**Two-wheeled jittering robot kit**

**Who it is for**
- Hobbyists from about 14 years up who want a first robot that moves by itself and whose working they can follow by eye.
- Sold by a small kit maker, direct and through hobby shops, at about 1,000 a year.
- A cheap product: cost comes before looks.

**What it does**
- A tall body on one pair of wheels stays up, rocks, and shuttles to and fro unaided.
- It reverses by itself at least five times a second.
- There is nothing to program, and a beginner can trace every wire.
- It need not steer.

**Targets**
- Size in use: at most 110 mm high, 60 mm wide and 80 mm long.
- Mass ready to run: at most 65 g.
- Supply: 2.4 V nominal from standard household rechargeable cells, changed without tools.
- A switch stops it at any moment.
- Switched off, it stands on a table tilted 5 degrees in any direction.
- Runs of five minutes at a time, and 50 hours over its life.

**Where it runs**
- Dry rooms, on a clean, smooth table or hard floor.

**Building and setting**
- The buyer builds it with a small screwdriver, pliers, a soldering iron, a bench vice, glue and tape.
- Any setting is made on the finished robot with a screwdriver alone.

**The maker**
- A small workshop that cuts and shapes plastic profile and sheet by hand.
- Tooling money covers a few thumb-sized moulds, not a moulded body.
- There is no line for assembling circuit boards.

---

## What keeps it up

With nothing to program and no board assembly, a gyro and controller are out. The robot has to sense its lean mechanically. I let the body lean on a light foot behind the wheels and use the load on that foot as the signal:

- Foot loaded: the wheels run toward the foot, and the body swings up.
- Foot unloaded: the wheels run away, and the body drops back.

The robot therefore rocks on its foot and never balances freely. I accept that, because the brief asks for the movement.

| Choice | Taken | Alternative | Why the alternative loses |
|---|---|---|---|
| Reversing | one changeover contact, supply tapped between the cells | both cells through a two-pole reversing switch | two poles must change together under a fraction of a newton |
| Cells | two AAA, 26 g together | two AA, about 52 g | leaves 13 g of the 65 g for everything else |
| Cell position | high on a mast | low, behind the deck | the foot never unloads enough |
| Drive | one 4.4:1 gear stage | wheels on the motor shaft | cannot overcome the foot's friction |

The price of the tap is that the motor sees only 1.2 V each way.

## The load on the foot

Adding up the pieces gives 58 g, with the centre of mass about 21 mm behind the axle and 48 mm above the floor. The foot stands 38.5 mm behind the axle.

- Standing: 0.57 N × 21 / 38.5 = 0.31 N on the foot.
- Motor stall torque on one cell is 0.68 mN m. The motor has 3 ohm and the fuse in its lead up to 0.15 ohm, which leaves 0.68 × 3 / 3.15 = 0.65 mN m. Through 4.4:1 at 85 % that is 2.4 mN m at the axle, or 0.19 N at a tyre radius of 12.6 mm.
- Starting toward the foot, with a foot friction of 0.35: (0.57 × 21 − 0.19 × 48) / (38.5 − 0.35 × 48) = 0.13 N.
- Starting away: (0.57 × 21 + 0.19 × 48) / (38.5 + 0.35 × 48) = 0.38 N.

The switch must trip below 0.31 N and let go above 0.13 N. A mouse-type microswitch trips at 0.55 N and lets go at 0.42 N at its button, 3.9 mm from the lever's hinge. The foot acts about 8.6 mm from the hinge, so it trips the switch at 0.25 N and releases it at 0.19 N. At +10 % the trip is 0.27 N, still under the standing load.

This is why the cells go up the mast. Low behind the deck, at the same distance from the axle, they would bring the centre of mass down to about 24 mm, and the same sum gives 0.25 N: the switch would never let go.

## Wheels and gears

Direct drive gives 0.65 / 12.6 = 0.05 N at the tyres, while the foot's friction alone is 0.35 × 0.31 = 0.11 N. One gear stage is enough. At module 0.5, a 44-tooth gear is 23 mm across and clears the floor by about 1 mm inside the fitted tyre. The 10-tooth pinion has its profile shifted by +0.4 module to avoid undercut, which puts the centres at 13.7 mm. Two 1 mm seat plates under the motor set that distance.

At rest the wheels carry 0.26 N, so using the full 0.19 N needs a friction of about 0.7. That calls for rubber tyres on a clean surface; when the robot starts away from its foot, they may slip for a moment.

Each wheel is two identical moulded halves, each with its own tyre. The outer tyres widen the stance and add about a degree to the sideways tipping angle.

The axle has a 3 mm journal running in 3.1 mm holes through the chassis walls. Each hole keeps 0.7 mm of plain length behind its countersink. The wall beside the gear carries about 0.3 N from its wheel and 0.3 N from the teeth: 0.6 N / (3 × 0.7 mm²) = 0.29 MPa, at up to 0.21 m/s. Wear over 50 hours isn't shown; if a trial opens the holes too far, they need bushes. Six fibre washers take the end thrust, with 0.4 mm of play.

## A body from trunking and strip

A moulded body is beyond the tooling money. A 20.5 mm length of 24 mm wide PVC cable trunking, open side down, gives a deck, two bearing walls and two inner steps. The mast's foot slides in on those steps and is screwed to an 8 mm standoff under the deck.

The mast is a 20 × 1 mm PVC strip. If the foot is off the floor, 31 g of cells and holder hang 21 mm behind the lowest bend: 6.4 N mm / 3.3 mm³ = 1.9 MPa. A 2 N push on the cells is another matter: 2 × 61 / 3.3 = 37 MPa, three quarters of PVC's yield of about 50 MPa. Yield comes at 2.7 N, which a thumb easily exceeds, so the mast needs thicker strip. Until then, cells must be pinched in against the holder's back.

The feeler hangs on an arched 14 mm strip. Alone, that strip would give by roughly 1 mm under 0.4 N, over half the foot's 1.4 mm stroke. A brace closes the loop from mast to arm; how much it stiffens the arm is to be tested. Arm and brace share one screw and are cemented so that they cannot swivel.

## Setting the lean

The switch slides 2 mm each way in two slots, which changes the lean by 2 / 38.5, or 3 degrees. Its screws face the open back and run into one tapped plate, so no spanner is needed behind the arm.

## Pieces

| Piece | Material | Process |
|---|---|---|
| Chassis | PVC trunking | sawn, parted on the mill, drilled |
| Seat plates (2) | PVC, 1 mm | die-cut, drilled |
| Mast, arm, brace | PVC, 1 mm | die-cut, bent hot, drilled; arm slots milled |
| Nut plate | stainless steel 303 | sawn, drilled, tapped |
| Axle | stainless steel 303 | turned, ends knurled |
| Gear, pinion, pulleys (4) | acetal | injection moulded |
| Tyres (4) | natural rubber | sliced from tube |
| Foot | PA6 | turned, slit |

The three moulds are the only moulding tools, and all are small. Bought parts are the N20 motor, a two-cell holder with a centre tag, the microswitch with its formed lever, a slide switch, two fuses, cells, tape, washers, standoff, screws, nuts and the steel pin that backs the motor's shaft.

## Five wires

The holder's centre tag goes through the slide switch to the motor, and from there to the microswitch's common pin. The normally closed pin goes to plus and the normally open pin to minus, each through a fuse on the holder's tag. Opening the tap stops the motor whichever way the feeler stands. Stall current is 0.38 A, against ratings of 0.5 A for the slide switch and 1 A for the microswitch. Set down with its wheels at full speed, the robot reverses against the motor's own voltage and briefly draws up to 2.4 / 3.15 = 0.76 A, so the slide switch must become a 1 A type. The three leads to the feeler pass round the arm's edge above its lug. All five lie in the open, where a beginner can trace them.

Without fuses, a blob of solder between the microswitch's pins would short both cells even with the slide switch off, and the hot leads could burn someone or start a fire. With two 1 A fuses such a loop has about 0.6 ohm, half of it in the fuses: 2.4 / 0.6 = 4 A, and the fuses open within 5 seconds at 2 A. At 0.15 ohm each they still let the motor unload the foot to 0.13 N, under the 0.19 N at which the microswitch lets go.

## Building and service

1. Screw and cement the seat plates to the deck, and hang the standoff.
2. Press on the pinion, with the kit's 1.6 × 6 mm steel pin through the hole in the motor's cap to back the shaft, glue the motor down and tape it round the deck. This comes before the axle, while the tape has room.
3. Press the gear and left wheel on the axle, pass it through with its washers, and press on the right wheel.
4. Build the arm with its switch and foot, then the mast with brace, arm, holder and slide switch.
5. Slide the mast in and screw it from below.
6. Solder a fuse to the holder's plus tag and one to its minus tag, then solder the leads, fit the cells and set the lean.

Gear and wheels are not meant to come off again.

## Check against the brief

| Target | Verdict |
|---|---|
| 110 × 60 × 80 mm | Met: 94 × 51 × about 67 mm; about 98 high or 71 long at the ends of the adjustment |
| 65 g | Met by estimate: 58 g |
| 2.4 V, cells changed without tools | Met if the cells are pinched in; against careless pushing the mast must be made thicker, then tested |
| Stops at any moment | Met once the slide switch is a 1 A type: it opens the tap |
| Stands at 5 degrees | Tipping met by estimate: the centre of mass is 9 mm inside the line from outer tyre to foot and 48 mm up, so it tips at 10 degrees. The slope pulls with 0.57 × sin 5° = 0.05 N, and the foot's friction holds about 0.09 N against rolling if its coefficient is 0.35. Below about 0.2 it wouldn't, so rolling stays open until that friction and the idle motor's drag are measured |
| Five reversals a second, unaided | To be tested; I expect about twelve each way |
| Five-minute runs | To be tested: about 0.31 A RMS is expected, over the motor's 0.25 A continuous. Unless its supplier allows that for five minutes, a stronger motor is needed |
| 50 hours | To be tested. The microswitch's mechanical life of 5 million operations is 116 hours at twelve a second, but its contacts' life under the motor's current is not known, nor is that of the motor's brushes or the axle's bearing holes. The mast's bending frequency lies near the jitter and its fatigue life is unknown; both must be worked out for the thicker mast |
| Hand tools; setting by screwdriver | Met: the kit includes the pin that backs the motor's shaft |
| Cheap | Not costed; parts, moulds and labour must be priced at 1,000 a year before release |

Other weak spots: a mat or cloth will probably stop it. A short between the holder's own tags lies ahead of the fuses and could still run hot enough to burn someone or start a fire. This stays open: the tags need an insulating cover, which isn't in the model yet. A blown fuse has to be unsoldered and replaced.

design.py (build123d, millimetres) builds the pieces and their assembly, and ends with product, the parts list, where each made piece names the folder of its shop programs. Its other words: bodies: what moves as one, the first standing still; joins: how the copies of a body hold; joints: a tree, each at 0 in the pose drawn; after: joints that move first; holds_by: the pair that keeps a setting, or hand, or load; couples: gears, screws, belts and cables; rolls: how it runs on the floor; rocks: how it rocks; cables: drawn only; order: each copy with the way it comes from, and how far; show: about six seconds of the product at work; along: threaded on before the wire is fixed; in_place: wound, tied or threaded where it sits; yearly: how many are made in a year; spec: the ratings, loads, sizes and flows of such a product; drives: what moves each axis; balances: it walks, flies, swims or balances. Part 1 of 2:

FILE: design.py
import math

from build123d import *

# PVCBOT 9C, a two-wheeled balancing robot. The body's frame has its origin on the axle: x along it, y toward the feeler, z up from a level deck.

PVC = 1  # wall of the trunking, and of the strips
M2_CLEAR, M16_CLEAR = 2.2, 1.8
SCREW_HEADS = {2: (3.5, 0.8, 0.4), 1.6: (2.8, 0.65, 0.35)}  # JCIS 10-70 No. 0 pan head, type 3: head diameter, head height, pitch
NUT_AF, NUT_H = 4, 1.6  # ISO 4032 M2
MAST_SCREW, SEAT_SCREW, SHORT_SCREW, SENSOR_SCREW = (2, 4), (2, 8), (2, 6), (1.6, 9)  # thread, length

# Axle and wheels
JOURNAL_D, AXLE_D, AXLE_CHAMFER = 3, 2, 0.3  # gear and wheels are pressed on the thinner ends, up to the journal's shoulders
AXLE_SUNK = 0.6  # its ends lie so far inside the wheels
BEARING_D, BEARING_MOUTH = 3.1, 3.7  # drilled through both walls of the chassis in one pass, and countersunk
PRESS = 0.05  # bores of pulleys, gear and pinion are so much under their shafts
KNURL_D, KNURL_RUN_OUT = 2.2, 1  # straight knurls under gear and pulleys; drawn plain
BORE_MOUTH, BORE_LEAD = 0.2, 0.5  # a press bore's lead-in, which clears the knurl's crests: across and along
LEAD_IN, DRAFT, BLEND = 0.3, 1, 0.4
PULLEY_D, PULLEY_W, PULLEY_WEB, PULLEY_RIM_D, PULLEY_HUB_D = 24, 3.7, 1, 20.4, 4.5
RIB_T, RIB_TOE, RIBS = 0.8, 0.5, 4
GROOVE_D, GROOVE_W = 22.6, 1.9
TYRE_D, TYRE_W = 24.6, 1.8
TYRE_BORE = 22  # drawn unstretched, into the groove's floor; fitted, the tyre stands 0.3 prouder
WASHER_D, WASHER_BORE, WASHER_T, WASHERS_LEFT, WASHERS_RIGHT = 6, 3.2, 1, 2, 4
END_PLAY = 0.4  # the journal is so much longer than chassis and washers together

# Spur stage
MODULE, PRESSURE_ANGLE, ROOT_R = 0.5, 20, 0.15
PINION_SHIFT, BACKLASH = 0.4, 0.1  # profile shift in modules; the backlash comes off the gear's teeth
PINION_TEETH, GEAR_TEETH = 10, 44
PINION_W = 4.5  # pressed on until it is flush with the shaft's end
GEAR_W, GEAR_HUB_D, GEAR_L = 2, 5, 6
CENTRES = MODULE * ((PINION_TEETH + GEAR_TEETH) / 2 + PINION_SHIFT)  # contact ratio 1.4; it stays over 1, and the teeth run free, from 0.1 closer to 0.2 wider

# Motor, size N20: z along the shaft from the can's face
MOTOR_D, MOTOR_FLATS, MOTOR_L, CAN_WALL, CAP_T, CAP_SKIRT = 12, 10, 15, 0.5, 1.2, 1.8
BOSS_D, BOSS_H, REAR_BOSS_D, REAR_BOSS_H, MOTOR_HOLES, MOTOR_HOLE_D = 4, 1, 5, 1.2, 9, 1.6
STAKE_W, STAKE_L = 1.4, 0.9
MOTOR_TAB_Y, MOTOR_TAB_L, MOTOR_TAB_W, MOTOR_TAB_T, MOTOR_TAB_EYE = 4.4, 2.2, 1.4, 0.2, 0.7
SHAFT_D, SHAFT_OUT, SHAFT_IN = 1.5, 6.5, 15.6
CAP_HOLE_D = 1.8  # a pin through it backs the shaft while the pinion is pressed on
BUSH_D, BUSH_L, BUSH_PLAY = 3, 1.5, 0.04
MAGNET_BORE, MAGNET_W, MAGNET_L, ARMATURE_Z = 8.2, 6.4, 8.5, -5.7
CORE_D, CORE_L, CORE_HUB_D, POLE_W, SHOE_T, SLOT_W, POLES = 7.8, 5.8, 2.8, 1.3, 0.6, 1.4, 3
COIL_FROM, COIL_TO, COIL_T = 1.5, 2.9, 0.8
COMMUTATOR_D, COMMUTATOR_L, COMMUTATOR_Z, BRUSH_T, BRUSH_W = 2.6, 2.8, -13.3, 0.1, 0.8
COMMUTATOR_TURN = 90  # from a pole to its slot, which passes a brush as the pole faces a magnet
BRUSH_PRELOAD = 0.2  # each leaf is drawn so far into the commutator that it presses on
ROTOR_PLAY = 0.2  # along the shaft, between the two bushes
SPACER_D, SPACER_Z = 2.6, ARMATURE_Z + CORE_L / 2  # a sleeve between the core and the front bush
SPACER_L = BOSS_H - BUSH_L - ROTOR_PLAY / 2 - SPACER_Z
THRUST_WASHER_T = COMMUTATOR_Z + MOTOR_L - CAP_T - ROTOR_PLAY / 2  # it keeps the commutator off the rear bush

# Chassis, a length of 24 x 14 cable trunking without its lid, the opening downward
CHASSIS_W, CHASSIS_H, CHASSIS_L, CHASSIS_FRONT = 24, 11, 20.5, -11
OPENING, HOOK_H, HOOK_T, BARB_OUT, BARB_H = 19, 1.7, 0.8, 0.7, 0.8  # the walls step in, and end in the hooks that the lid snaps over
SEAT_W, SEAT_LAYERS, SEAT_HOLE_X = 9, 2, 7.5
DECK = CENTRES - MOTOR_FLATS / 2 - SEAT_LAYERS * PVC
LEDGE = DECK - CHASSIS_H + PVC  # the mast's foot lies on the walls' steps
MAST_HOLE_Y = -7
STANDOFF_AF, STANDOFF_L = 4, round(DECK - LEDGE - 2 * PVC)  # M2, between the deck and the mast's foot
MOTOR_X = PVC - CHASSIS_W / 2  # its face, and the edge of the tape
TAPE_W, TAPE_T, TAPE_LANDS = 9, 0.1, 7.5

# Strips: legs as (length between corners, heading in degrees from +y toward +z), and the inside radius at each corner
MAST_W, MAST_FRONT = 20, CHASSIS_FRONT
MAST_FOOT = (21.5, 18.5, 1)  # width and length where it fills the chassis from wall to wall, and its blunt point, which leads it in
MAST_LEGS, MAST_RADII = [(21, 0), (11, 60), (30, 85), (39, 59)], [2, 4, 10]
ARM_SCREW_AT = 11  # up the mast's third leg
ARM_W, ARM_TAIL = 14, 5
ARM_LUG = (2, 9)  # width and length of the lug at its lower right corner, which takes the outer slot; the leads pass above it
ARM_LEGS, ARM_RADII = [(16, 85), (12, 5), (13, -60), (12, -95)], [2.5, 7, 4]
SENSOR_AT = 7.5  # down the arm's last leg
SENSOR_X = 3  # puts the foot behind the centre of mass, so both wheels grip alike
TRIM = 2  # the feeler switch slides so far each way in two slots: 3 degrees of lean, and a tenth of the load on the foot
NUT_PLATE_L, NUT_PLATE_W, NUT_PLATE_T = 11, 3.5, 1.6  # one tapped plate is the nut of both its screws, so a driver alone sets it
BRACE_W, BRACE_TAIL, BRACE_TAB = 8, 4, 7
BRACE_DOWN, BRACE_OUT, BRACE_RISE, BRACE_RADII = (22.5, -95), (18, 31), 63, [1.5, 8, 4]

# Cell holder for two AAA cells (IEC R03): y runs up along the cells, z out from the mast
HOLDER_L, HOLDER_W, HOLDER_H, HOLDER_CORNER, HOLDER_END, HOLDER_FLOOR = 52, 24, 12.5, 3.5, 1.5, 1.4
HOLDER_OVERHANG, HOLDER_SCREWS = 2.5, (17.5, 34.5)
CELL_D, CELL_L, CELL_NUB_D, CELL_NUB_L, CELL_PITCH, CELL_ROOM = 10.3, 44.3, 3.7, 1.2, 11.2, 10.5
CRIMP_AT, CRIMP_R, CRIMP_DEPTH = 2.8, 1.2, 0.3
CELL_Z = HOLDER_FLOOR + CELL_D / 2
WALL_H, LIP_H, LIP_FROM, LIP_TO, LIP_CORNER = 7, 11, 4, 17, 2
MOUTH_W = 18.8  # between the lips: a cell of 10.3 to 10.5 springs its lip by 0.45 to 0.65
DIVIDER_T, DIVIDER_H, DIVIDER_L = 0.6, 6.5, 13
RECESS_W, RECESS_DEPTH = 8, 0.6
LEAD_HOLE_D, LEAD_HOLE_X, LEAD_HOLE_Z = 1.3, 9.3, 10.5  # spare holes for leads, in the corners of the end walls
CONTACT_D, CONTACT_T, EYELET_D, EYELET_BORE, EYELET_RIM_D, EYELET_RIM_T, TAG_T = 8, 0.3, 2.4, 1.4, 4, 0.4, 0.2
TAG_W, TAG_L, TAG_D = 1.8, 3.7, 5
SPRING_WIRE, SPRING_BASE_D, SPRING_TIP_D, SPRING_TURNS, SPRING_PRELOAD = 0.55, 7.2, 4.6, 4, 0.3
CELL_SEAT = HOLDER_END + CONTACT_T + EYELET_RIM_T

# Axial fuses, one on the plus tag and one on the minus tag
FUSE_D, FUSE_BODY_L, FUSE_WIRE_D = 2.4, 7.1, 0.6
FUSE_NEAR, FUSE_L, FUSE_LEAN = 2.5, 12, 45  # wire before the body, length over both cut wires, and lean from square to the tag
FUSE_FOOT = (1.6, 0.8, 0.5)  # the wire's end, bent over on the tag, with its solder

# Feeler switch, 13 x 6: origin between its screw holes on the face that seats, y toward the lever, z away from the arm
SENSOR_L, SENSOR_T, SENSOR_TOP, SENSOR_SPLIT, SENSOR_BOTTOM, SENSOR_WALL = 12.8, 5.8, -1.5, 1.7, 5, 0.6
SENSOR_HOLES, SENSOR_HOLE_D = 6.5, 2
PIN_PITCH, PIN_L, PIN_W, PIN_T = 5.08, 3.5, 1.2, 0.5
HINGE_X, HINGE_Y, HINGE_D = 5.4, 5.3, 1.2
LEVER_W, LEVER_T, LEVER_SLOPE, LEVER_BEND, LEVER_SWING = 3.4, 0.3, 15, 1.5, 10
LEVER_REACH, LEVER_KEY_D = 7.5, 1.2  # from the hinge to the bend; a hole in the tip keys the glue
LEVER_SLOT_W, LEVER_SLOT_L, LEVER_SLOT_Y = 1.2, 3, 9.3
BUTTON_X, BUTTON_W, BUTTON_L, BUTTON_IN = 1.5, 1.2, 2.9, 3.1
FOOT_Y, FOOT_D, NECK_H, NECK_TAPER = 17, 6, 5.5, 8  # a ball on the line of the lever
SLIT_W, SLIT_DEPTH = 0.4, 2.8  # the lever's tip stands on the floor of the slit
LEVER_X = HINGE_X - LEVER_REACH * math.cos(math.radians(LEVER_SLOPE))

# Power switch, on the back of the mast
POWER_L, POWER_W, POWER_H, POWER_PITCH, POWER_PIN = 8.5, 3.7, 3.5, 2.5, 3.2
POWER_X, POWER_Y = 5, 28  # from the middle of the holder's lower end
SLIDER_L, SLIDER_W, SLIDER_OUT, SLIDER_TRAVEL = 2, 1.5, 2, 2

WIRE_D = 1.3
BELOW = (Align.CENTER, Align.CENTER, Align.MAX)
ABOVE = (Align.CENTER, Align.CENTER, Align.MIN)


def polar(length, degrees):
    return Vector(length * math.cos(math.radians(degrees)), length * math.sin(math.radians(degrees)))


def on_leg(legs, k, at):
    """A place on the middle plane of a strip's leg k, in the strip's own frame: y along the leg, z square to it."""
    first = legs[0][1]
    spot = sum((polar(length, heading - first) for length, heading in legs[:k]), polar(at, legs[k][1] - first))
    return Location((0, spot.X, spot.Y), (legs[k][1] - first, 0, 0))


def strip_section(legs, radii, thickness):
    """The edge of a bent strip that starts at the origin along the sketch's x."""
    turns = [b[1] - a[1] for a, b in zip(legs, legs[1:])]
    setbacks = [0, *((r + thickness / 2) * math.tan(math.radians(abs(t) / 2)) for r, t in zip(radii, turns)), 0]
    with BuildSketch(mode=Mode.PRIVATE) as section:
        with BuildLine():
            ends = []
            for side in (thickness / 2, -thickness / 2):
                corner, flats = Vector(), []
                for k, (length, heading) in enumerate(legs):
                    way = heading - legs[0][1]
                    flats.append([corner + polar(side, way + 90) + polar(s, way) for s in (setbacks[k], length - setbacks[k + 1])])
                    corner += polar(length, way)
                    Line(*flats[k])
                    if k:
                        TangentArc(flats[k - 1][1], flats[k][0], tangent=flats[k - 1][1] - flats[k - 1][0])
                ends.append((flats[0][0], flats[-1][1]))
            for a, b in zip(*ends):
                Line(a, b)
        make_face()
    return section.sketch


def gear_outline(teeth, shift=0, thinning=0):
    """Involute teeth, one of them on +x; the flanks are radial inside the base circle."""
    pitch = MODULE * teeth / 2
    base, tip, root = pitch * math.cos(math.radians(PRESSURE_ANGLE)), pitch + (1 + shift) * MODULE, pitch - (1.25 - shift) * MODULE
    thickness = MODULE * (math.pi / 2 + 2 * shift * math.tan(math.radians(PRESSURE_ANGLE))) - thinning
    involute = lambda r: math.sqrt((r / base) ** 2 - 1) - math.acos(base / r)
    half = lambda r: math.degrees(thickness / (2 * pitch) + involute(pitch) - involute(max(r, base)))
    low, step = max(base, root), 360 / teeth
    radii = [low + (tip - low) * (k / 5) ** 1.5 for k in range(6)]
    with BuildSketch(mode=Mode.PRIVATE) as outline:
        with BuildLine():
            for at in (k * step for k in range(teeth)):
                for side in (-1, 1):
                    Spline(*[polar(r, at + side * half(r)) for r in radii])
                    if low > root:
                        Line(polar(root, at + side * half(root)), polar(low, at + side * half(low)))
                ThreePointArc(polar(tip, at - half(tip)), polar(tip, at), polar(tip, at + half(tip)))
                ThreePointArc(polar(root, at + half(root)), polar(root, at + step / 2), polar(root, at + step - half(root)))
        make_face()
        fillet(outline.vertices().filter_by(lambda v: math.hypot(v.X, v.Y) < root + 0.001), ROOT_R)
    return outline.sketch


def shaft_bore(d, length):
    """A press bore along z, with a lead-in at each end."""
    r = (d - PRESS) / 2
    with BuildPart(mode=Mode.PRIVATE) as bore:
        with BuildSketch(Plane.XZ):
            Polygon((0, 0), (r + BORE_MOUTH, 0), (r, BORE_LEAD), (r, length - BORE_LEAD), (r + BORE_MOUTH, length), (0, length), align=None)
        revolve(axis=Axis.Z)
    return bore.part


def motor_outline(inset=0):
    with BuildSketch(mode=Mode.PRIVATE) as outline:
        Circle(MOTOR_D / 2 - inset)
        Rectangle(MOTOR_D, MOTOR_FLATS - 2 * inset, mode=Mode.INTERSECT)
    return outline.sketch


# Places in the body's frame
MAST = Location((0, MAST_FRONT, LEDGE + PVC / 2))
ARM_SCREW = MAST * on_leg(MAST_LEGS, 2, ARM_SCREW_AT)
ARM = ARM_SCREW * Location((0, -ARM_TAIL, -2 * PVC))
BRACE = ARM_SCREW * Location((0, BRACE_TAIL, -PVC), (180, 0, 0))
HOLDER = MAST * on_leg(MAST_LEGS, 3, -HOLDER_OVERHANG) * Location((0, 0, PVC / 2))
SENSOR = ARM * on_leg(ARM_LEGS, 3, SENSOR_AT) * Location((SENSOR_X, 0, PVC / 2))
LEVER = SENSOR * Location((HINGE_X, HINGE_Y, 0), (0, 0, LEVER_SWING)) * Location((-HINGE_X, -HINGE_Y, 0))  # pressed home
FOOT = LEVER * Location((LEVER_X, FOOT_Y, SENSOR_T / 2), (90, 0, 0))
POWER = HOLDER * Location(Plane((POWER_X, POWER_Y, -PVC - POWER_W / 2), x_dir=(0, -1, 0), z_dir=(1, 0, 0)))
TAG_Z = CELL_Z - TAG_L + 0.7  # the holder's tags are soldered here
FUSE_AXIS = Location((0, 0, FUSE_FOOT[2] / 2), (0, FUSE_LEAN, 0))
PLUS_FUSE, MINUS_FUSE = (HOLDER * Location(Plane((x, RECESS_DEPTH - TAG_T, TAG_Z), x_dir=(-1, 0, 0), z_dir=(0, -1, 0))) for x in (-CELL_PITCH / 2, CELL_PITCH / 2))
MOTOR = Location(Plane((MOTOR_X, 0, CENTRES), x_dir=(0, -1, 0), z_dir=(-1, 0, 0)))

# The brace's third leg rises until its tab lies against the inside of the arm's third leg
BRACE_BEND = (BRACE * on_leg([BRACE_DOWN, BRACE_OUT], 1, BRACE_OUT[0])).position
BRACE_GAP = -((ARM * on_leg(ARM_LEGS, 2, 0)).inverse() * Location(BRACE_BEND)).position.Z - PVC
BRACE_LEGS = [BRACE_DOWN, BRACE_OUT, (BRACE_GAP / math.sin(math.radians(BRACE_RISE - ARM_LEGS[2][1])), BRACE_RISE), (BRACE_TAB, ARM_LEGS[2][1] + 180)]

# The body leans back until the foot meets the floor
AXLE_Z = TYRE_D / 2
BALL, BALL_RELEASED = FOOT.position, (SENSOR * Location((LEVER_X, FOOT_Y, SENSOR_T / 2))).position
PITCH, PITCH_RELEASED = (math.degrees(math.atan2(c.Z, c.Y) + math.asin((AXLE_Z - FOOT_D / 2) / math.hypot(c.Y, c.Z))) for c in (BALL, BALL_RELEASED))
BODY = Location((0, 0, AXLE_Z), (-PITCH, 0, 0))

# Holes in the strips: (leg, distance along it, x, diameter)
MAST_HOLES = [(0, MAST_HOLE_Y - MAST_FRONT, 0, M2_CLEAR), (2, ARM_SCREW_AT, 0, M2_CLEAR), *[(3, y - HOLDER_OVERHANG, 0, M2_CLEAR) for y in HOLDER_SCREWS]]
ARM_HOLES, BRACE_HOLES = ([(0, tail, 0, M2_CLEAR)] for tail in (ARM_TAIL, BRACE_TAIL))
ARM_SLOTS = [on_leg(ARM_LEGS, 3, SENSOR_AT) * Pos(SENSOR_X + side * SENSOR_HOLES / 2, 0, PVC / 2) for side in (-1, 1)]

# Along the axle
THRUST = CHASSIS_W / 2 + END_PLAY / 2
GEAR_X = -THRUST - WASHERS_LEFT * WASHER_T
WHEEL_X = {-1: GEAR_X - GEAR_L, 1: THRUST + WASHERS_RIGHT * WASHER_T}  # inner faces
SHOULDERS = {-1: GEAR_X, 1: WHEEL_X[1]}
AXLE_ENDS = {side: x + side * (2 * PULLEY_W - AXLE_SUNK) for side, x in WHEEL_X.items()}

# Half of the trunking's section, from the deck's outer corner round the hook to its inner corner
HOOK_TIP = LEDGE - PVC - HOOK_H
TRUNKING_SIDE = [(CHASSIS_W / 2, DECK), (CHASSIS_W / 2, LEDGE - PVC), (OPENING / 2 + HOOK_T, LEDGE - PVC), (OPENING / 2 + HOOK_T, HOOK_TIP + BARB_H), (OPENING / 2 + HOOK_T + BARB_OUT, HOOK_TIP + BARB_H),
                 (OPENING / 2 + HOOK_T, HOOK_TIP), (OPENING / 2, HOOK_TIP), (OPENING / 2, LEDGE), (CHASSIS_W / 2 - PVC, LEDGE), (CHASSIS_W / 2 - PVC, DECK - PVC)]
TRUNKING = [*((-x, z) for x, z in TRUNKING_SIDE), *TRUNKING_SIDE[::-1]]


def make_chassis():
    with BuildPart() as chassis:
        with BuildSketch(Plane.XZ.offset(-CHASSIS_FRONT)):
            Polygon(*TRUNKING, align=None)
        extrude(amount=CHASSIS_L, dir=(0, 1, 0))
        with Locations(*[Plane((side * CHASSIS_W / 2, 0, 0), z_dir=(side, 0, 0)) for side in (-1, 1)]):
            CounterSinkHole(BEARING_D / 2, BEARING_MOUTH / 2, 2 * PVC, 90)  # the axle's two plain bearings
        with Locations((0, MAST_HOLE_Y, DECK), (SEAT_HOLE_X, 0, DECK)):
            Hole(M2_CLEAR / 2, PVC)
    return chassis.part


def make_seat_plate():
    with BuildPart() as plate:
        with BuildSketch():
            Rectangle(CHASSIS_W, SEAT_W)
        extrude(amount=PVC)
        with Locations((SEAT_HOLE_X, 0, PVC)):
            Hole(M2_CLEAR / 2)
    return plate.part


def bent_strip(width, legs, radii, holes, head=None):
    """Its first leg may begin with a wider, pointed head."""
    section = strip_section(legs, radii, PVC)
    with BuildPart() as strip:
        with BuildSketch(Plane.YZ):
            add(section)
        extrude(amount=width / 2, both=True)
        if head:
            head_w, head_l, nose = head
            Box(head_w, head_l, PVC, align=(Align.CENTER, Align.MIN, Align.CENTER))
            with BuildSketch():
                Polygon((0, 0), (head_w / 2, nose), (head_w / 2, 0), align=None)
                mirror(about=Plane.YZ)
            extrude(amount=PVC, both=True, mode=Mode.SUBTRACT)
        for leg, at, x, d in holes:
            with Locations(on_leg(legs, leg, at) * Pos(x, 0, 0)):
                Hole(d / 2, PVC)
    return strip.part


def make_mast():
    return bent_strip(MAST_W, MAST_LEGS, MAST_RADII, MAST_HOLES, head=MAST_FOOT)


def make_sensor_arm():
    strip = bent_strip(ARM_W, ARM_LEGS, ARM_RADII, ARM_HOLES)
    with BuildPart() as arm:
        add(strip)
        with Locations(on_leg(ARM_LEGS, 3, ARM_LEGS[3][0]) * Pos(ARM_W / 2, 0, 0)):
            Box(*ARM_LUG, PVC, align=(Align.MIN, Align.MAX, Align.CENTER))
        with BuildSketch(*[Plane(slot) for slot in ARM_SLOTS]):
            SlotCenterToCenter(2 * TRIM, M16_CLEAR, rotation=90)
        extrude(amount=-PVC, mode=Mode.SUBTRACT)
    return arm.part


def make_brace():
    return bent_strip(BRACE_W, BRACE_LEGS, BRACE_RADII, BRACE_HOLES)


def make_nut_plate():
    with BuildPart() as plate:
        Box(NUT_PLATE_L, NUT_PLATE_W, NUT_PLATE_T, align=BELOW)
        with GridLocations(SENSOR_HOLES, 0, 2, 1):
            Hole(SENSOR_SCREW[0] / 2)
    return plate.part


def make_axle():
    """z = 0 is the middle of the chassis; the longer end, toward -z, takes the gear."""
    with BuildPart() as axle:
        for d, span in ((AXLE_D, AXLE_ENDS), (JOURNAL_D, SHOULDERS)):
            with Locations((0, 0, span[-1])):
                Cylinder(d / 2, span[1] - span[-1], align=ABOVE)
        rims = axle.edges().filter_by(GeomType.CIRCLE).sort_by(Axis.Z)
        chamfer([rims[0], rims[-1]], AXLE_CHAMFER)
    return axle.part


def pulley_gusset():
    """A rib along +x that falls from the hub to the rim, blended into the web."""
    toe, crest = GROOVE_D / 2 - RIB_T, PULLEY_W - LEAD_IN
    with BuildPart(mode=Mode.PRIVATE) as gusset:
        with BuildSketch(Plane.YZ) as section:
            Rectangle(RIB_T + 3 * BLEND, PULLEY_WEB, align=(Align.CENTER, Align.MIN))
            Rectangle(RIB_T, PULLEY_W, align=(Align.CENTER, Align.MIN))
            fillet(section.vertices().group_by(Axis.Y)[1].filter_by(lambda v: abs(v.X) < RIB_T), BLEND)
        extrude(amount=toe)
        with BuildSketch(Plane.XZ):
            Polygon((0, 0), (toe, 0), (toe, PULLEY_WEB + RIB_TOE), (PULLEY_HUB_D / 2, crest), (0, crest), align=None)
        extrude(amount=PULLEY_HUB_D, both=True, mode=Mode.INTERSECT)
    return gusset.part


def make_pulley():
    """Half a wheel: a flat web on z = 0, a grooved rim, and a hub on four gussets."""
    lean = (PULLEY_W - PULLEY_WEB) * math.tan(math.radians(DRAFT))
    flange, bore, gusset = (PULLEY_W - GROOVE_W) / 2, shaft_bore(AXLE_D, PULLEY_W), pulley_gusset()
    with BuildPart() as pulley:
        with BuildSketch(Plane.XZ):
            Polygon((0, 0), (PULLEY_D / 2, 0), (PULLEY_D / 2, flange), (GROOVE_D / 2, flange), (GROOVE_D / 2, flange + GROOVE_W), (PULLEY_D / 2, flange + GROOVE_W),
                    (PULLEY_D / 2, PULLEY_W), (PULLEY_RIM_D / 2 + lean, PULLEY_W), (PULLEY_RIM_D / 2, PULLEY_WEB), (PULLEY_HUB_D / 2 + lean, PULLEY_WEB), (PULLEY_HUB_D / 2, PULLEY_W), (0, PULLEY_W), align=None)
        revolve(axis=Axis.Z)
        fillet(pulley.edges().filter_by(GeomType.CIRCLE).filter_by(lambda e: e.radius > PULLEY_D / 2 - 0.01 and abs(e.arc_center.Z - PULLEY_W / 2) > GROOVE_W / 2 + 0.01), LEAD_IN)
        fillet(pulley.edges().filter_by(GeomType.CIRCLE).filter_by(lambda e: abs(e.arc_center.Z - PULLEY_WEB) < 0.01), BLEND)
        fillet(pulley.edges().filter_by(GeomType.CIRCLE).filter_by(lambda e: abs(e.radius - GROOVE_D / 2) < 0.01), BLEND / 2)
        for k in range(RIBS):
            with Locations(Rotation(0, 0, k * 360 / RIBS)):
                add(gusset)
        add(bore, mode=Mode.SUBTRACT)
    return pulley.part


def make_tyre():
    with BuildPart() as tyre:
        with BuildSketch():
            Circle(TYRE_D / 2)
            Circle(TYRE_BORE / 2, mode=Mode.SUBTRACT)
        extrude(amount=TYRE_W / 2, both=True)
    return tyre.part


def make_gear():
    outline, bore = gear_outline(GEAR_TEETH, thinning=BACKLASH), shaft_bore(AXLE_D, GEAR_L)
    with BuildPart() as gear:
        with BuildSketch():
            add(outline)
        extrude(amount=GEAR_W)
        with BuildSketch(Plane.XY.offset(GEAR_W)):
            Circle(GEAR_HUB_D / 2)
        extrude(amount=GEAR_L - GEAR_W, taper=DRAFT)
        fillet(gear.faces().filter_by(Axis.Z).sort_by(Axis.Z)[1].inner_wires()[0].edges(), 2 * BLEND)
        add(bore, mode=Mode.SUBTRACT)
    return gear.part


def make_pinion():
    outline, bore = gear_outline(PINION_TEETH, shift=PINION_SHIFT), shaft_bore(SHAFT_D, PINION_W)
    with BuildPart() as pinion:
        with BuildSketch():
            add(outline)
        extrude(amount=PINION_W)
        add(bore, mode=Mode.SUBTRACT)
    return pinion.part


def make_foot():
    """A ball of slippery, translucent nylon, whose slit neck along z takes the lever's tip."""
    blend = polar(FOOT_D / 2, NECK_TAPER)
    with BuildPart() as foot:
        with BuildSketch(Plane.XZ):
            with BuildLine():
                RadiusArc((0, -FOOT_D / 2), blend, -FOOT_D / 2)
                Polyline(blend, (blend.X - (NECK_H - blend.Y) * math.tan(math.radians(NECK_TAPER)), NECK_H), (0, NECK_H), (0, -FOOT_D / 2))
            make_face()
        revolve(axis=Axis.Z)
        with Locations((0, 0, NECK_H)):
            Box(SLIT_W, FOOT_D, SLIT_DEPTH, align=BELOW, mode=Mode.SUBTRACT)
    return foot.part


def make_fibre_washer():
    with BuildPart() as washer:
        Cylinder(WASHER_D / 2, WASHER_T, align=ABOVE)
        Hole(WASHER_BORE / 2)
        chamfer(washer.edges().filter_by(GeomType.CIRCLE).sort_by(SortBy.RADIUS)[-2:], 0.15)
    return washer.part


def make_tape():
    """Two turns of clear tape round the motor and the deck."""
    reach = math.hypot(TAPE_LANDS, CENTRES - DECK)
    leaves = math.degrees(math.acos(MOTOR_D / 2 / reach) - math.atan2(CENTRES - DECK, TAPE_LANDS))
    touch, shoulder = polar(MOTOR_D / 2, leaves), math.sqrt(MOTOR_D ** 2 - MOTOR_FLATS ** 2) / 2
    top, rear = CENTRES + MOTOR_FLATS / 2, CHASSIS_FRONT + CHASSIS_L
    with BuildSketch() as wrapped:
        with BuildLine():
            Polyline((-touch.X, CENTRES + touch.Y), (-TAPE_LANDS, DECK), (CHASSIS_FRONT, DECK), (CHASSIS_FRONT, DECK - PVC), (rear, DECK - PVC), (rear, DECK), (TAPE_LANDS, DECK), (touch.X, CENTRES + touch.Y))
            RadiusArc((touch.X, CENTRES + touch.Y), (shoulder, top), -MOTOR_D / 2)
            Line((shoulder, top), (-shoulder, top))
            RadiusArc((-shoulder, top), (-touch.X, CENTRES + touch.Y), -MOTOR_D / 2)
        make_face()
    with BuildPart() as tape:
        with BuildSketch(Plane.YZ):
            add(wrapped.sketch)
            offset(amount=TAPE_T)
            add(wrapped.sketch, mode=Mode.SUBTRACT)
        extrude(amount=TAPE_W)
    return tape.part


def make_motor_can():
    outer, inner = motor_outline(), motor_outline(CAN_WALL)
    with BuildPart() as can:
        extrude(outer, amount=CAP_T - MOTOR_L)
        fillet(can.faces().sort_by(Axis.Z)[-1].edges(), 0.6)
        Cylinder(BOSS_D / 2, BOSS_H, align=ABOVE)
        with BuildSketch(Plane.XY.offset(-CAN_WALL)):
            add(inner)
        extrude(amount=-MOTOR_L, mode=Mode.SUBTRACT)
        Hole(BUSH_D / 2)
        with GridLocations(MOTOR_HOLES, 0, 2, 1):
            Hole(MOTOR_HOLE_D / 2, CAN_WALL)
        with Locations((0, 0, CAP_T + STAKE_L - MOTOR_L)):
            Box(STAKE_W, MOTOR_D, STAKE_L, mode=Mode.SUBTRACT)  # lanced to hold the cap
    return can.part


def make_motor_cap():
    outer, plug, room = motor_outline(), motor_outline(CAN_WALL), motor_outline(2 * CAN_WALL)
    with BuildPart() as cap:
        extrude(outer, amount=-CAP_T)
        fillet(cap.faces().sort_by(Axis.Z)[0].edges(), 0.3)
        extrude(plug, amount=CAP_SKIRT)
        extrude(room, amount=CAP_SKIRT, mode=Mode.SUBTRACT)
        with Locations((0, 0, -CAP_T)):
            Cylinder(REAR_BOSS_D / 2, REAR_BOSS_H, align=BELOW)
        fillet(cap.faces().sort_by(Axis.Z)[0].edges(), 0.4)
        Cylinder(BUSH_D / 2, BUSH_L, align=BELOW, mode=Mode.SUBTRACT)
        Hole(CAP_HOLE_D / 2)
        with GridLocations(2 * MOTOR_TAB_Y, 0, 2, 1):
            Box(MOTOR_TAB_T, MOTOR_TAB_W, CAP_T, align=BELOW, mode=Mode.SUBTRACT)
    return cap.part


def make_motor_bush():
    with BuildPart() as bush:
        Cylinder(BUSH_D / 2, BUSH_L, align=BELOW)
        Hole((SHAFT_D + BUSH_PLAY) / 2)
    return bush.part


def make_motor_magnet():
    with BuildPart() as magnet:
        with BuildSketch():
            Circle(MOTOR_D / 2 - CAN_WALL)
            Circle(MAGNET_BORE / 2, mode=Mode.SUBTRACT)
            Rectangle(MOTOR_D, MAGNET_W, align=(Align.MIN, Align.CENTER), mode=Mode.INTERSECT)
        extrude(amount=MAGNET_L / 2, both=True)
    return magnet.part


def make_motor_brush():
    """A solder tab through the cap, and a leaf that presses on the commutator."""
    leaf = COMMUTATOR_D / 2 + BRUSH_T / 2 - BRUSH_PRELOAD
    with BuildPart() as brush:
        with Locations((MOTOR_TAB_Y, 0, CAP_SKIRT)):
            Box(MOTOR_TAB_T, MOTOR_TAB_W, CAP_SKIRT + CAP_T + MOTOR_TAB_L, align=BELOW)
        with Locations((MOTOR_TAB_Y, leaf / 2, CAP_SKIRT)):
            Box(MOTOR_TAB_T, leaf, BRUSH_W, align=BELOW)
        with Locations((MOTOR_TAB_Y + MOTOR_TAB_T / 2, leaf, CAP_SKIRT)):
            Box(MOTOR_TAB_Y + COMMUTATOR_D / 2, BRUSH_T, BRUSH_W, align=(Align.MAX, Align.CENTER, Align.MAX))
        with Locations(Plane((MOTOR_TAB_Y, 0, MOTOR_TAB_W / 2 - CAP_T - MOTOR_TAB_L), z_dir=(1, 0, 0))):
            Hole(MOTOR_TAB_EYE / 2, MOTOR_TAB_T)
    return brush.part


def make_motor_shaft():
    with BuildPart() as shaft:
        with Locations((0, 0, SHAFT_OUT)):
            Cylinder(SHAFT_D / 2, SHAFT_OUT + SHAFT_IN, align=BELOW)
        chamfer(shaft.edges().filter_by(GeomType.CIRCLE), 0.2)
    return shaft.part


def make_motor_core():
    with BuildPart() as core:
        with BuildSketch():
            Circle(CORE_D / 2)
            Circle(CORE_D / 2 - SHOE_T, mode=Mode.SUBTRACT)
            with PolarLocations(CORE_D / 2, POLES, 180 / POLES):
                Rectangle(CORE_D / 2, SLOT_W, mode=Mode.SUBTRACT)
            with PolarLocations(0, POLES):
                Rectangle((CORE_D - SHOE_T) / 2, POLE_W, align=(Align.MIN, Align.CENTER))
            Circle(CORE_HUB_D / 2)
            Circle(SHAFT_D / 2, mode=Mode.SUBTRACT)
        extrude(amount=CORE_L / 2, both=True)
    return core.part


def make_motor_coil():
    with BuildPart() as coil:
        with BuildSketch(Plane.YZ.offset(COIL_FROM)):
            RectangleRounded(POLE_W + 2 * COIL_T, CORE_L + 2 * COIL_T, COIL_T)
            Rectangle(POLE_W, CORE_L, mode=Mode.SUBTRACT)
        extrude(amount=COIL_TO - COIL_FROM)
    return coil.part


def make_motor_commutator():
    with BuildPart() as commutator:
        Cylinder(COMMUTATOR_D / 2, COMMUTATOR_L, align=ABOVE)
        with PolarLocations(COMMUTATOR_D / 2, POLES, COMMUTATOR_TURN):
            Box(0.4, 0.15, COMMUTATOR_L, align=ABOVE, mode=Mode.SUBTRACT)
        with Locations((0, 0, COMMUTATOR_L)):
            Cylinder(COIL_TO - COIL_T, ARMATURE_Z - CORE_L / 2 - COIL_T - COMMUTATOR_Z - COMMUTATOR_L, align=ABOVE)  # the coils' ends are soldered here
        Hole(SHAFT_D / 2)
    return commutator.part


def make_motor_spacer():
    with BuildPart() as spacer:
        Cylinder(SPACER_D / 2, SPACER_L, align=ABOVE)
        Hole(SHAFT_D / 2)
    return spacer.part


def make_motor_thrust_washer():
    with BuildPart() as washer:
        Cylinder(COMMUTATOR_D / 2, THRUST_WASHER_T, align=BELOW)
        Hole(SHAFT_D / 2)
    return washer.part


def make_holder_tray():
    along = Plane((0, 0, 0), x_dir=(-1, 0, 0), z_dir=(0, 1, 0))
    side = (HOLDER_W - CELL_PITCH) / 2
    with BuildPart() as tray:
        with BuildSketch(along):  # the trough, whose walls curl over the cells
            RectangleRounded(HOLDER_W, HOLDER_H, HOLDER_CORNER, align=(Align.CENTER, Align.MIN))
            with Locations((0, CELL_Z)):
                Rectangle(HOLDER_W, HOLDER_H, align=(Align.CENTER, Align.MIN), mode=Mode.SUBTRACT)
                SlotCenterToCenter(CELL_PITCH, 2 * side)
            with Locations((0, HOLDER_FLOOR + CELL_ROOM / 2)):
                SlotCenterToCenter(CELL_PITCH, CELL_ROOM, mode=Mode.SUBTRACT)
                Rectangle(MOUTH_W, HOLDER_H, align=(Align.CENTER, Align.MIN), mode=Mode.SUBTRACT)
        extrude(amount=HOLDER_L)
        with BuildSketch(Plane.YZ) as walls:  # two lips a side, with room for a finger between them
            Rectangle(HOLDER_L, WALL_H, align=Align.MIN)
            with Locations((LIP_FROM, 0), (HOLDER_L - LIP_TO, 0)):
                Rectangle(LIP_TO - LIP_FROM, LIP_H, align=Align.MIN)
            fillet(walls.vertices().group_by(Axis.Y)[-1], LIP_CORNER)
        extrude(amount=HOLDER_W, both=True, mode=Mode.INTERSECT)
        with BuildSketch(along, along.offset(HOLDER_L - HOLDER_END)):
            RectangleRounded(HOLDER_W, HOLDER_H, HOLDER_CORNER, align=(Align.CENTER, Align.MIN))
        extrude(amount=HOLDER_END)
        with Locations(*[(0, y, 0) for y in (HOLDER_END + DIVIDER_L / 2, HOLDER_L - HOLDER_END - DIVIDER_L / 2)]):
            Box(DIVIDER_T, DIVIDER_L, DIVIDER_H, align=ABOVE)
        with BuildSketch(along, along.offset(HOLDER_L - RECESS_DEPTH)):
            with Locations((0, CELL_Z)):
                SlotCenterToCenter(CELL_PITCH, RECESS_W)
        extrude(amount=RECESS_DEPTH, mode=Mode.SUBTRACT)
        with BuildSketch(along, along.offset(HOLDER_L - HOLDER_END)):
            with Locations((-CELL_PITCH / 2, CELL_Z), (CELL_PITCH / 2, CELL_Z)):
                Circle(EYELET_D / 2)
            with Locations((-LEAD_HOLE_X, LEAD_HOLE_Z), (LEAD_HOLE_X, LEAD_HOLE_Z)):
                Circle(LEAD_HOLE_D / 2)
        extrude(amount=HOLDER_END, mode=Mode.SUBTRACT)
        with Locations(*[(0, y, HOLDER_FLOOR) for y in HOLDER_SCREWS]):
            Hole(M2_CLEAR / 2, HOLDER_FLOOR)
    return tray.part


def make_holder_contact():
    """The holder's fittings stand on the inner face of an end wall, z toward the cell."""
    with BuildPart() as contact:
        Cylinder(CONTACT_D / 2, CONTACT_T, align=ABOVE)
        Hole(EYELET_D / 2)
    return contact.part


def make_holder_eyelet():
    grip = HOLDER_END - RECESS_DEPTH + TAG_T
    with BuildPart() as eyelet:
        with Locations((0, 0, CONTACT_T)):
            Cylinder(EYELET_RIM_D / 2, EYELET_RIM_T, align=ABOVE)
            Cylinder(EYELET_D / 2, CONTACT_T + grip, align=BELOW)
        with Locations((0, 0, -grip)):
            Cylinder(EYELET_RIM_D / 2, EYELET_RIM_T, align=BELOW)
        Hole(EYELET_BORE / 2)
    return eyelet.part


def make_holder_spring():
    """Conical, 8 long when free; drawn as fitted, a little into its cell."""
    rise = HOLDER_L - CELL_SEAT - CELL_L - HOLDER_END - CONTACT_T - SPRING_WIRE + SPRING_PRELOAD
    cone = -math.degrees(math.atan((SPRING_BASE_D - SPRING_TIP_D) / 2 / rise))
    coil = Helix(rise / SPRING_TURNS, rise, SPRING_BASE_D / 2, center=(0, 0, CONTACT_T + SPRING_WIRE / 2), cone_angle=cone)
    with BuildPart() as spring:
        with BuildSketch(Plane(coil @ 0, z_dir=coil % 0)):
            Circle(SPRING_WIRE / 2)
        sweep(path=coil, is_frenet=True)
    return spring.part


def make_holder_tag():
    with BuildPart() as tag:
        with BuildSketch(Plane.XY.offset(RECESS_DEPTH - HOLDER_END)):
            Circle(TAG_D / 2)
            Rectangle(TAG_W, TAG_L, align=(Align.CENTER, Align.MAX))
            Circle(EYELET_D / 2, mode=Mode.SUBTRACT)
        extrude(amount=-TAG_T)
    return tag.part


def make_holder_link():
    """The strap under both upper eyelets, which puts the cells in series; its tag takes the centre tap."""
    with BuildPart() as link:
        with BuildSketch(Plane.XY.offset(RECESS_DEPTH - HOLDER_END)):
            SlotCenterToCenter(CELL_PITCH, TAG_D)
            with Locations((-CELL_PITCH / 2, 0)):
                Rectangle(TAG_W, TAG_L, align=(Align.CENTER, Align.MAX))
            with GridLocations(CELL_PITCH, 0, 2, 1):
                Circle(EYELET_D / 2, mode=Mode.SUBTRACT)
        extrude(amount=-TAG_T)
    return link.part


def make_fuse():
    """It stands on a tag at z = 0 and leans toward +x."""
    with BuildPart() as fuse:
        Box(*FUSE_FOOT, align=ABOVE)
        for d, start, length in ((FUSE_WIRE_D, 0, FUSE_L), (FUSE_D, FUSE_NEAR, FUSE_BODY_L)):
            with Locations(FUSE_AXIS * Pos(0, 0, start)):
                Cylinder(d / 2, length, align=ABOVE)
    return fuse.part


def make_cell():
    with BuildPart() as cell:
        Cylinder(CELL_D / 2, CELL_L - CELL_NUB_L, align=ABOVE)
        fillet(cell.edges().filter_by(GeomType.CIRCLE), 0.6)
        with Locations((0, 0, CELL_L - CELL_NUB_L - CRIMP_AT)):
            Torus(CELL_D / 2 + CRIMP_R - CRIMP_DEPTH, CRIMP_R, mode=Mode.SUBTRACT)  # the crimp under the seal
        Cylinder(CELL_NUB_D / 2, CELL_L, align=ABOVE)
    return cell.part


def make_sensor_base():
    with BuildPart() as base:
        with BuildSketch():
            with Locations((0, SENSOR_TOP)):
                Rectangle(SENSOR_L, SENSOR_SPLIT - SENSOR_TOP, align=(Align.CENTER, Align.MIN))
        extrude(amount=SENSOR_T)
        chamfer(base.edges().filter_by(Axis.Z).group_by(Axis.Y)[0], 0.4)
        with GridLocations(SENSOR_HOLES, 0, 2, 1):
            Hole(SENSOR_HOLE_D / 2)
        with Locations((0, 0, SENSOR_T / 2)):
            with GridLocations(PIN_PITCH, 0, 3, 1):
                Box(PIN_T, 2 * SENSOR_BOTTOM, PIN_W, mode=Mode.SUBTRACT)
    return base.part


def make_sensor_cover():
    depth = SENSOR_BOTTOM - SENSOR_SPLIT
    with BuildPart() as cover:
        with Locations((0, SENSOR_SPLIT + depth / 2, SENSOR_T / 2)):
            Box(SENSOR_L, depth, SENSOR_T)
        chamfer(cover.edges().filter_by(Axis.Z).group_by(Axis.Y)[-1], 0.4)
        with Locations((HINGE_X, HINGE_Y - HINGE_D / 4, SENSOR_T / 2)):
            Box(HINGE_D + SENSOR_WALL, 2 * HINGE_D, SENSOR_T)  # the lever's bearing block
        with Locations((HINGE_X, HINGE_Y + HINGE_D / 2, SENSOR_T / 2)):
            Box(2 * HINGE_D, 2 * (HINGE_Y + HINGE_D / 2 - SENSOR_BOTTOM), LEVER_W + 0.2, mode=Mode.SUBTRACT)
        with Locations((HINGE_X, HINGE_Y, SENSOR_T / 2)):
            Cylinder(HINGE_D / 2 + 0.04, SENSOR_T - SENSOR_WALL, mode=Mode.SUBTRACT)
        with Locations((0, SENSOR_SPLIT + (depth - SENSOR_WALL) / 2, SENSOR_T / 2)):
            Box(SENSOR_L - 2 * SENSOR_WALL, depth - SENSOR_WALL, SENSOR_T - 2 * SENSOR_WALL, mode=Mode.SUBTRACT)
        with Locations((BUTTON_X, SENSOR_BOTTOM, SENSOR_T / 2)):
            Box(BUTTON_W + 0.6, 2 * SENSOR_WALL, BUTTON_L + 0.2, mode=Mode.SUBTRACT)
    return cover.part


def make_sensor_terminal():
    with BuildPart() as pin:
        with Locations((0, SENSOR_SPLIT, SENSOR_T / 2)):
            Box(PIN_T, SENSOR_SPLIT - SENSOR_TOP + PIN_L, PIN_W, align=(Align.CENTER, Align.MAX, Align.CENTER))
    return pin.part


def make_sensor_button():
    under = HINGE_Y + (HINGE_X - BUTTON_X) * math.tan(math.radians(LEVER_SLOPE)) - (LEVER_T + BUTTON_W) / 2 / math.cos(math.radians(LEVER_SLOPE))
    with BuildPart() as button:
        with BuildSketch(Plane.XY.offset(SENSOR_T / 2)):
            SlotCenterPoint((BUTTON_X, (under + BUTTON_IN + BUTTON_W / 2) / 2), (BUTTON_X, under), BUTTON_W)
        extrude(amount=BUTTON_L / 2, both=True)
    return button.part


def make_sensor_lever():
    """The switch comes with its lever formed."""
    tip = FOOT_Y - NECK_H + SLIT_DEPTH
    drop = tip - HINGE_Y - LEVER_REACH * math.sin(math.radians(LEVER_SLOPE))
    section = strip_section([(LEVER_REACH, 180 - LEVER_SLOPE), (drop, 90)], [LEVER_BEND], LEVER_T)
    with BuildPart() as lever:
        with BuildSketch(Plane.XY.offset(SENSOR_T / 2)):
            with Locations(Location((HINGE_X, HINGE_Y), 180 - LEVER_SLOPE)):
                add(section)
        extrude(amount=LEVER_W / 2, both=True)
        with Locations((HINGE_X, HINGE_Y, SENSOR_T / 2)):
            Cylinder(HINGE_D / 2, SENSOR_T - SENSOR_WALL - 0.1)
        with BuildSketch(Plane.YZ.offset(LEVER_X)):
            with Locations((LEVER_SLOT_Y, SENSOR_T / 2)):
                SlotOverall(LEVER_SLOT_L, LEVER_SLOT_W)
            with Locations((tip - SLIT_DEPTH / 2, SENSOR_T / 2)):
                Circle(LEVER_KEY_D / 2)
        extrude(amount=LEVER_BEND, both=True, mode=Mode.SUBTRACT)
    return lever.part


def make_power_switch():
    with BuildPart() as body:
        Box(POWER_L - 0.4, POWER_W - 0.4, POWER_H, align=ABOVE)
        with Locations((0, 0, POWER_H)):
            Box(POWER_L, POWER_W, POWER_H - 0.8, align=BELOW)  # steel frame folded round the base
            Box(SLIDER_L + SLIDER_TRAVEL + 0.2, SLIDER_W + 0.2, 1, align=BELOW, mode=Mode.SUBTRACT)
        with GridLocations(POWER_PITCH, 0, 3, 1):
            Box(0.6, 0.4, POWER_PIN, align=BELOW)
    return body.part


def make_power_slider():
    with BuildPart() as slider:
        with Locations((-SLIDER_TRAVEL / 2, 0, POWER_H - 0.95)):
            Box(SLIDER_L, SLIDER_W, SLIDER_OUT + 0.95, align=ABOVE)
    return slider.part


def make_screw(d, length):
    head_d, head_h, pitch = SCREW_HEADS[d]
    with BuildPart() as screw:
        Cylinder(head_d / 2, head_h, align=ABOVE)
        fillet(screw.edges().group_by(Axis.Z)[-1], head_h * 0.6)
        Cylinder(d / 2, length, align=BELOW)
        chamfer(screw.edges().group_by(Axis.Z)[0], pitch / 2)
        with Locations((0, 0, head_h)):
            for turn in (0, 90):
                Box(0.55 * head_d, 0.22 * d, 0.8 * head_h, rotation=(0, 0, turn), align=BELOW, mode=Mode.SUBTRACT)
    return screw.part


def hexagon(d, flats, height):
    """Tapped right through, with its corners turned off at both ends."""
    edge = flats / 16
    with BuildPart() as nut:
        with BuildSketch():
            RegularPolygon(flats / 2, 6, major_radius=False)
        extrude(amount=height)
        with BuildSketch(Plane.XZ):
            Polygon((d / 2, 0), (flats / 2, 0), (0.6 * flats, edge), (0.6 * flats, height - edge), (flats / 2, height), (d / 2, height), align=None)
        revolve(axis=Axis.Z, mode=Mode.INTERSECT)
    return nut.part


def make_nut():
    return hexagon(SHORT_SCREW[0], NUT_AF, NUT_H)


def make_standoff():
    return hexagon(MAST_SCREW[0], STANDOFF_AF, STANDOFF_L)


def on_axle(x, way):
    """A place on the axle whose z points to +x or -x, and whose x points up."""
    return BODY * Location(Plane((x, 0, 0), x_dir=(0, 0, 1), z_dir=(way, 0, 0)))


def on_end_wall(x, way):
    """A place on the inner face of the holder's lower (1) or upper (-1) wall, z toward the cell."""
    return BODY * HOLDER * Location(Plane((x, HOLDER_L / 2 - way * (HOLDER_L / 2 - HOLDER_END), CELL_Z), x_dir=(-way, 0, 0), z_dir=(0, way, 0)))


def point(frame, x=0, y=0, z=0):
    return [round(v, 3) for v in (BODY * frame * Location((x, y, z))).position]


def direction(frame, x, y, z):
    return [round(v, 5) for v in ((BODY * frame * Location((x, y, z))).position - (BODY * frame).position).normalized()]

FLIP = Rotation(180, 0, 0)
LEVEL = Location()

if __name__ == "__main__":
    pulley, tyre, washer, seat_plate = make_pulley(), make_tyre(), make_fibre_washer(), make_seat_plate()
    bush, magnet, brush, coil = make_motor_bush(), make_motor_magnet(), make_motor_brush(), make_motor_coil()
    contact, eyelet, spring, tag, cell, fuse = make_holder_contact(), make_holder_eyelet(), make_holder_spring(), make_holder_tag(), make_cell(), make_fuse()
    mast_screw, short_screw, sensor_screw, nut, terminal = make_screw(*MAST_SCREW), make_screw(*SHORT_SCREW), make_screw(*SENSOR_SCREW), make_nut(), make_sensor_terminal()
    motor, holder, sensor = BODY * MOTOR, BODY * HOLDER, BODY * SENSOR
    motor_cap, armature = motor * Location((0, 0, CAP_T - MOTOR_L)), motor * Location((0, 0, ARMATURE_Z))
    cell_ends = [on_end_wall(side * CELL_PITCH / 2, way) for way in (1, -1) for side in (-1, 1)]
    assembly = Compound(children=[
        BODY * make_chassis(),  # Chassis-1
        *[BODY * Location((0, 0, DECK + k * PVC)) * seat_plate for k in range(SEAT_LAYERS)],  # Seat plate
        BODY * MAST * make_mast(),  # Mast-1
        BODY * ARM * make_sensor_arm(),  # Sensor arm-1
        BODY * BRACE * make_brace(),  # Brace-1
        on_axle(0, 1) * make_axle(),  # Axle-1
        on_axle(GEAR_X, -1) * make_gear(),  # Gear-1
        *[on_axle(x + side * k * PULLEY_W, -side) * pulley for side, x in WHEEL_X.items() for k in (1, 2)],  # Pulley
        *[on_axle(x + side * k * PULLEY_W, -side) * tyre for side, x in WHEEL_X.items() for k in (0.5, 1.5)],  # Tyre
        *[on_axle(side * (THRUST + k * WASHER_T), side) * washer for side, n in ((-1, WASHERS_LEFT), (1, WASHERS_RIGHT)) for k in range(n)],  # Fibre washer
        motor * make_motor_can(),  # Motor can-1
        motor_cap * make_motor_cap(),  # Motor cap-1
        *[place * bush for place in (motor * Location((0, 0, BOSS_H)), motor_cap)],  # Motor bush
        *[armature * Rotation(0, 0, turn) * magnet for turn in (0, 180)],  # Motor magnet
        *[motor_cap * Rotation(0, 0, turn) * brush for turn in (0, 180)],  # Motor brush
        motor * make_motor_shaft(),  # Motor shaft-1
        armature * make_motor_core(),  # Motor core-1
        *[armature * Rotation(0, 0, k * 360 / POLES) * coil for k in range(POLES)],  # Motor coil
        motor * Location((0, 0, COMMUTATOR_Z)) * make_motor_commutator(),  # Motor commutator-1
        motor * Location((0, 0, SPACER_Z)) * make_motor_spacer(),  # Motor spacer-1
        motor * Location((0, 0, COMMUTATOR_Z)) * make_motor_thrust_washer(),  # Motor thrust washer-1
        motor * Location((0, 0, SHAFT_OUT - PINION_W)) * make_pinion(),  # Pinion-1
        BODY * Location((MOTOR_X, 0, 0)) * make_tape(),  # Tape-1
        holder * make_holder_tray(),  # Holder tray-1
        *[end * contact for end in cell_ends],  # Holder contact
        *[end * eyelet for end in cell_ends],  # Holder eyelet
        *[end * spring for end in cell_ends[1:3]],  # Holder spring
        *[end * tag for end in cell_ends[:2]],  # Holder tag
        on_end_wall(0, -1) * make_holder_link(),  # Holder link-1
        *[BODY * place * fuse for place in (PLUS_FUSE, MINUS_FUSE)],  # Fuse
        *[end * Location((0, 0, CELL_SEAT - HOLDER_END + CELL_L)) * FLIP * cell for end in cell_ends[::3]],  # Cell
        sensor * make_sensor_base(),  # Sensor base-1
        sensor * make_sensor_cover(),  # Sensor cover-1
        sensor * Location((PIN_PITCH, 0, 0)) * terminal,  # Sensor common terminal-1
        sensor * terminal,  # Sensor NO terminal-1
        sensor * Location((-PIN_PITCH, 0, 0)) * terminal,  # Sensor NC terminal-1
        BODY * LEVER * make_sensor_button(),  # Sensor button-1
        BODY * LEVER * make_sensor_lever(),  # Sensor lever-1
        BODY * FOOT * make_foot(),  # Foot-1
        BODY * POWER * make_power_switch(),  # Power switch-1
        BODY * POWER * make_power_slider(),  # Power slider-1
        BODY * Location((0, MAST_HOLE_Y, LEDGE + PVC), (0, 0, 30)) * make_standoff(),  # Standoff-1
        BODY * Location((0, MAST_HOLE_Y, DECK)) * mast_screw,  # Mast screw-1
        BODY * Location((0, MAST_HOLE_Y, LEDGE)) * FLIP * mast_screw,  # Mast screw-2
        BODY * Location((SEAT_HOLE_X, 0, DECK - PVC)) * FLIP * make_screw(*SEAT_SCREW),  # Seat screw-1
        BODY * ARM_SCREW * Location((0, 0, PVC / 2)) * short_screw,  # Short screw-1
        *[holder * Location((0, y, HOLDER_FLOOR)) * short_screw for y in HOLDER_SCREWS],  # Short screw
        *[sensor * Location((side * SENSOR_HOLES / 2, 0, SENSOR_T)) * sensor_screw for side in (-1, 1)],  # Sensor screw
        BODY * Location((SEAT_HOLE_X, 0, DECK + SEAT_LAYERS * PVC), (0, 0, 30)) * nut,  # Nut-1
        BODY * ARM_SCREW * Location((0, 0, -2.5 * PVC)) * FLIP * nut,  # Nut-2
        *[holder * Location((0, y, -PVC), (180, 0, 30)) * nut for y in HOLDER_SCREWS],  # Nut
        sensor * Location((0, 0, -PVC)) * make_nut_plate(),  # Nut plate-1
    ])

MOTOR_UNIT = "brushed DC motor N20 with knurled shaft, 1 to 3 V; at 3 V 15000 rpm, 1.7 mN m and 1 A at stall; 0.25 A continuous"
HOLDER_UNIT = "battery holder 2 x AAA, 52 x 24 x 12.5, three solder tags, centre-tapped"
SENSOR_UNIT = "snap-action changeover microswitch, mouse type, 13 x 6, 1 A, mechanical life 5 million, with formed lever; at the button it trips at 0.55 N +-10% and lets go at 0.42 N"
POWER_UNIT = "slide switch SPDT, 0.5 A, 8.5 x 3.7, 2 mm travel, lever 2"
WHITE_PVC, MILKY = "#f0ecdc plastic", "#e6e8da plastic"
RATIO = GEAR_TEETH / PINION_TEETH
BALANCE, RELEASE = 30, round(PITCH - PITCH_RELEASED, 2)
MOTOR_STALL, MOTOR_RPM, MESH_EFFICIENCY = 0.00065, 6000, 0.85  # N m and free speed on one cell, through its fuse
MOTOR_RATED = 0.00042  # N m at its continuous current
UP, RIGHT, LEFT, BACK = direction(LEVEL, 0, 0, 1), [1, 0, 0], [-1, 0, 0], direction(LEVEL, 0, 1, 0)
DOWN, FRONT = direction(LEVEL, 0, 0, -1), direction(LEVEL, 0, -1, 0)


def copies(name, *numbers):
    return [f"{name}-{k}" for k in numbers or (1,)]


def unit(name, material, finish, grams, **more):
    return {"bought": name, "material": material, "finish": finish, "grams": grams, **more}


def screw(d, length):
    thread = {"male": True, "d": d, "pitch": SCREW_HEADS[d][2], "from": [0, 0, 0], "to": [0, 0, -length]}
    return {"bought": f"cross-recessed low pan head screw M{d} x {length}, JCIS 10-70, with nylon locking patch", "material": "steel", "finish": "nickel", "threads": [thread]}


def tapped(d, x, depth):
    return {"male": False, "d": d, "pitch": SCREW_HEADS[d][2], "from": [x, 0, 0], "to": [x, 0, depth]}


def lead(colour, *stations):
    """A lead through (frame, point, direction) stations."""
    return {"d": WIRE_D, "finish": f"{colour} pvc", "through": [["frame", point(frame, *at), direction(frame, *way)] for frame, at, way in stations]}


ROTOR = ["Motor shaft-1", "Motor core-1", *copies("Motor coil", 1, 2, 3), "Motor commutator-1", "Motor spacer-1", "Motor thrust washer-1"]
STATOR = ["Motor can-1", "Motor cap-1", *copies("Motor bush", 1, 2), *copies("Motor magnet", 1, 2), *copies("Motor brush", 1, 2)]
HOLDER_PARTS = ["Holder tray-1", *copies("Holder contact", 1, 2, 3, 4), *copies("Holder eyelet", 1, 2, 3, 4), *copies("Holder spring", 1, 2), *copies("Holder tag", 1, 2), "Holder link-1"]
SENSOR_PARTS = [f"Sensor {part}-1" for part in ("base", "cover", "common terminal", "NO terminal", "NC terminal", "button", "lever")]
TAG_Y = RECESS_DEPTH - TAG_T - WIRE_D / 2
PIN_Y, PIN_Z = SENSOR_TOP - PIN_L, SENSOR_T / 2
TAB_Z = -MOTOR_L - MOTOR_TAB_L / 2
OFF_THE_SCREW = [[5 * v for v in direction(ARM_SCREW, 0, 0, -1)], [25 * v for v in LEFT]]

product = {
    "name": "PVCBOT 9C two-wheeled balancing robot",
    "yearly": 1000,
    "pieces": {
        "Chassis": {"folder": "chassis", "material": "PVC", "finish": WHITE_PVC},
        "Seat plate": {"folder": "seat_plate", "material": "PVC", "finish": WHITE_PVC},
        "Mast": {"folder": "mast", "material": "PVC", "finish": WHITE_PVC},
        "Sensor arm": {"folder": "sensor_arm", "material": "PVC", "finish": WHITE_PVC},
        "Brace": {"folder": "brace", "material": "PVC", "finish": WHITE_PVC},
        "Nut plate": {"folder": "nut_plate", "material": "stainless steel 303", "finish": "stainless steel", "threads": [tapped(SENSOR_SCREW[0], side * SENSOR_HOLES / 2, -NUT_PLATE_T) for side in (-1, 1)]},
        "Axle": {"folder": "axle", "material": "stainless steel 303", "finish": "stainless steel"},
        "Gear": {"folder": "gear", "material": "acetal (POM)", "finish": "white plastic"},
        "Pinion": {"folder": "pinion", "material": "acetal (POM)", "finish": "white plastic"},
        "Pulley": {"folder": "pulley", "material": "acetal (POM)", "finish": MILKY},
        "Tyre": {"folder": "tyre", "material": "rubber NR", "finish": "#d6ae14 rubber"},
        "Foot": {"folder": "foot", "material": "PA6", "finish": "#d5d9c4 plastic"},
        "Fibre washer": unit("red fibre washer 3.2 x 6 x 1", "vulcanised fibre", "#8c3a30 plastic", 0.03),
        "Tape": unit("clear adhesive tape, 9 mm", "PET", "clear", 0.08, flexible=True),
        "Motor can": unit(MOTOR_UNIT, "steel", "nickel", 2.2),
        "Motor cap": unit(MOTOR_UNIT, "PA6", "black plastic", 0.2),
        "Motor bush": unit(MOTOR_UNIT, "sintered bronze", "bronze", 0.05),
        "Motor magnet": unit(MOTOR_UNIT, "ferrite", "dark grey plastic", 0.4),
        "Motor brush": unit(MOTOR_UNIT, "phosphor bronze", "tin", 0.02, flexible=True),
        "Motor shaft": unit(MOTOR_UNIT, "steel", "steel", 0.3),
        "Motor core": unit(MOTOR_UNIT, "electrical steel", "steel", 0.95),
        "Motor coil": unit(MOTOR_UNIT, "copper", "copper", 0.14),
        "Motor commutator": unit(MOTOR_UNIT, "copper", "copper", 0.08),
        "Motor spacer": unit(MOTOR_UNIT, "brass", "brass", 0.07),
        "Motor thrust washer": unit(MOTOR_UNIT, "PA6", "white plastic", 0.002),
        "Holder tray": unit(HOLDER_UNIT, "PP", "black plastic", 4),
        "Holder contact": unit(HOLDER_UNIT, "steel", "nickel", 0.11),
        "Holder eyelet": unit(HOLDER_UNIT, "brass", "brass", 0.1),
        "Holder spring": unit(HOLDER_UNIT, "spring steel", "nickel", 0.14, flexible=True),
        "Holder tag": unit(HOLDER_UNIT, "brass", "tin", 0.03),
        "Holder link": unit(HOLDER_UNIT, "brass", "tin", 0.12),
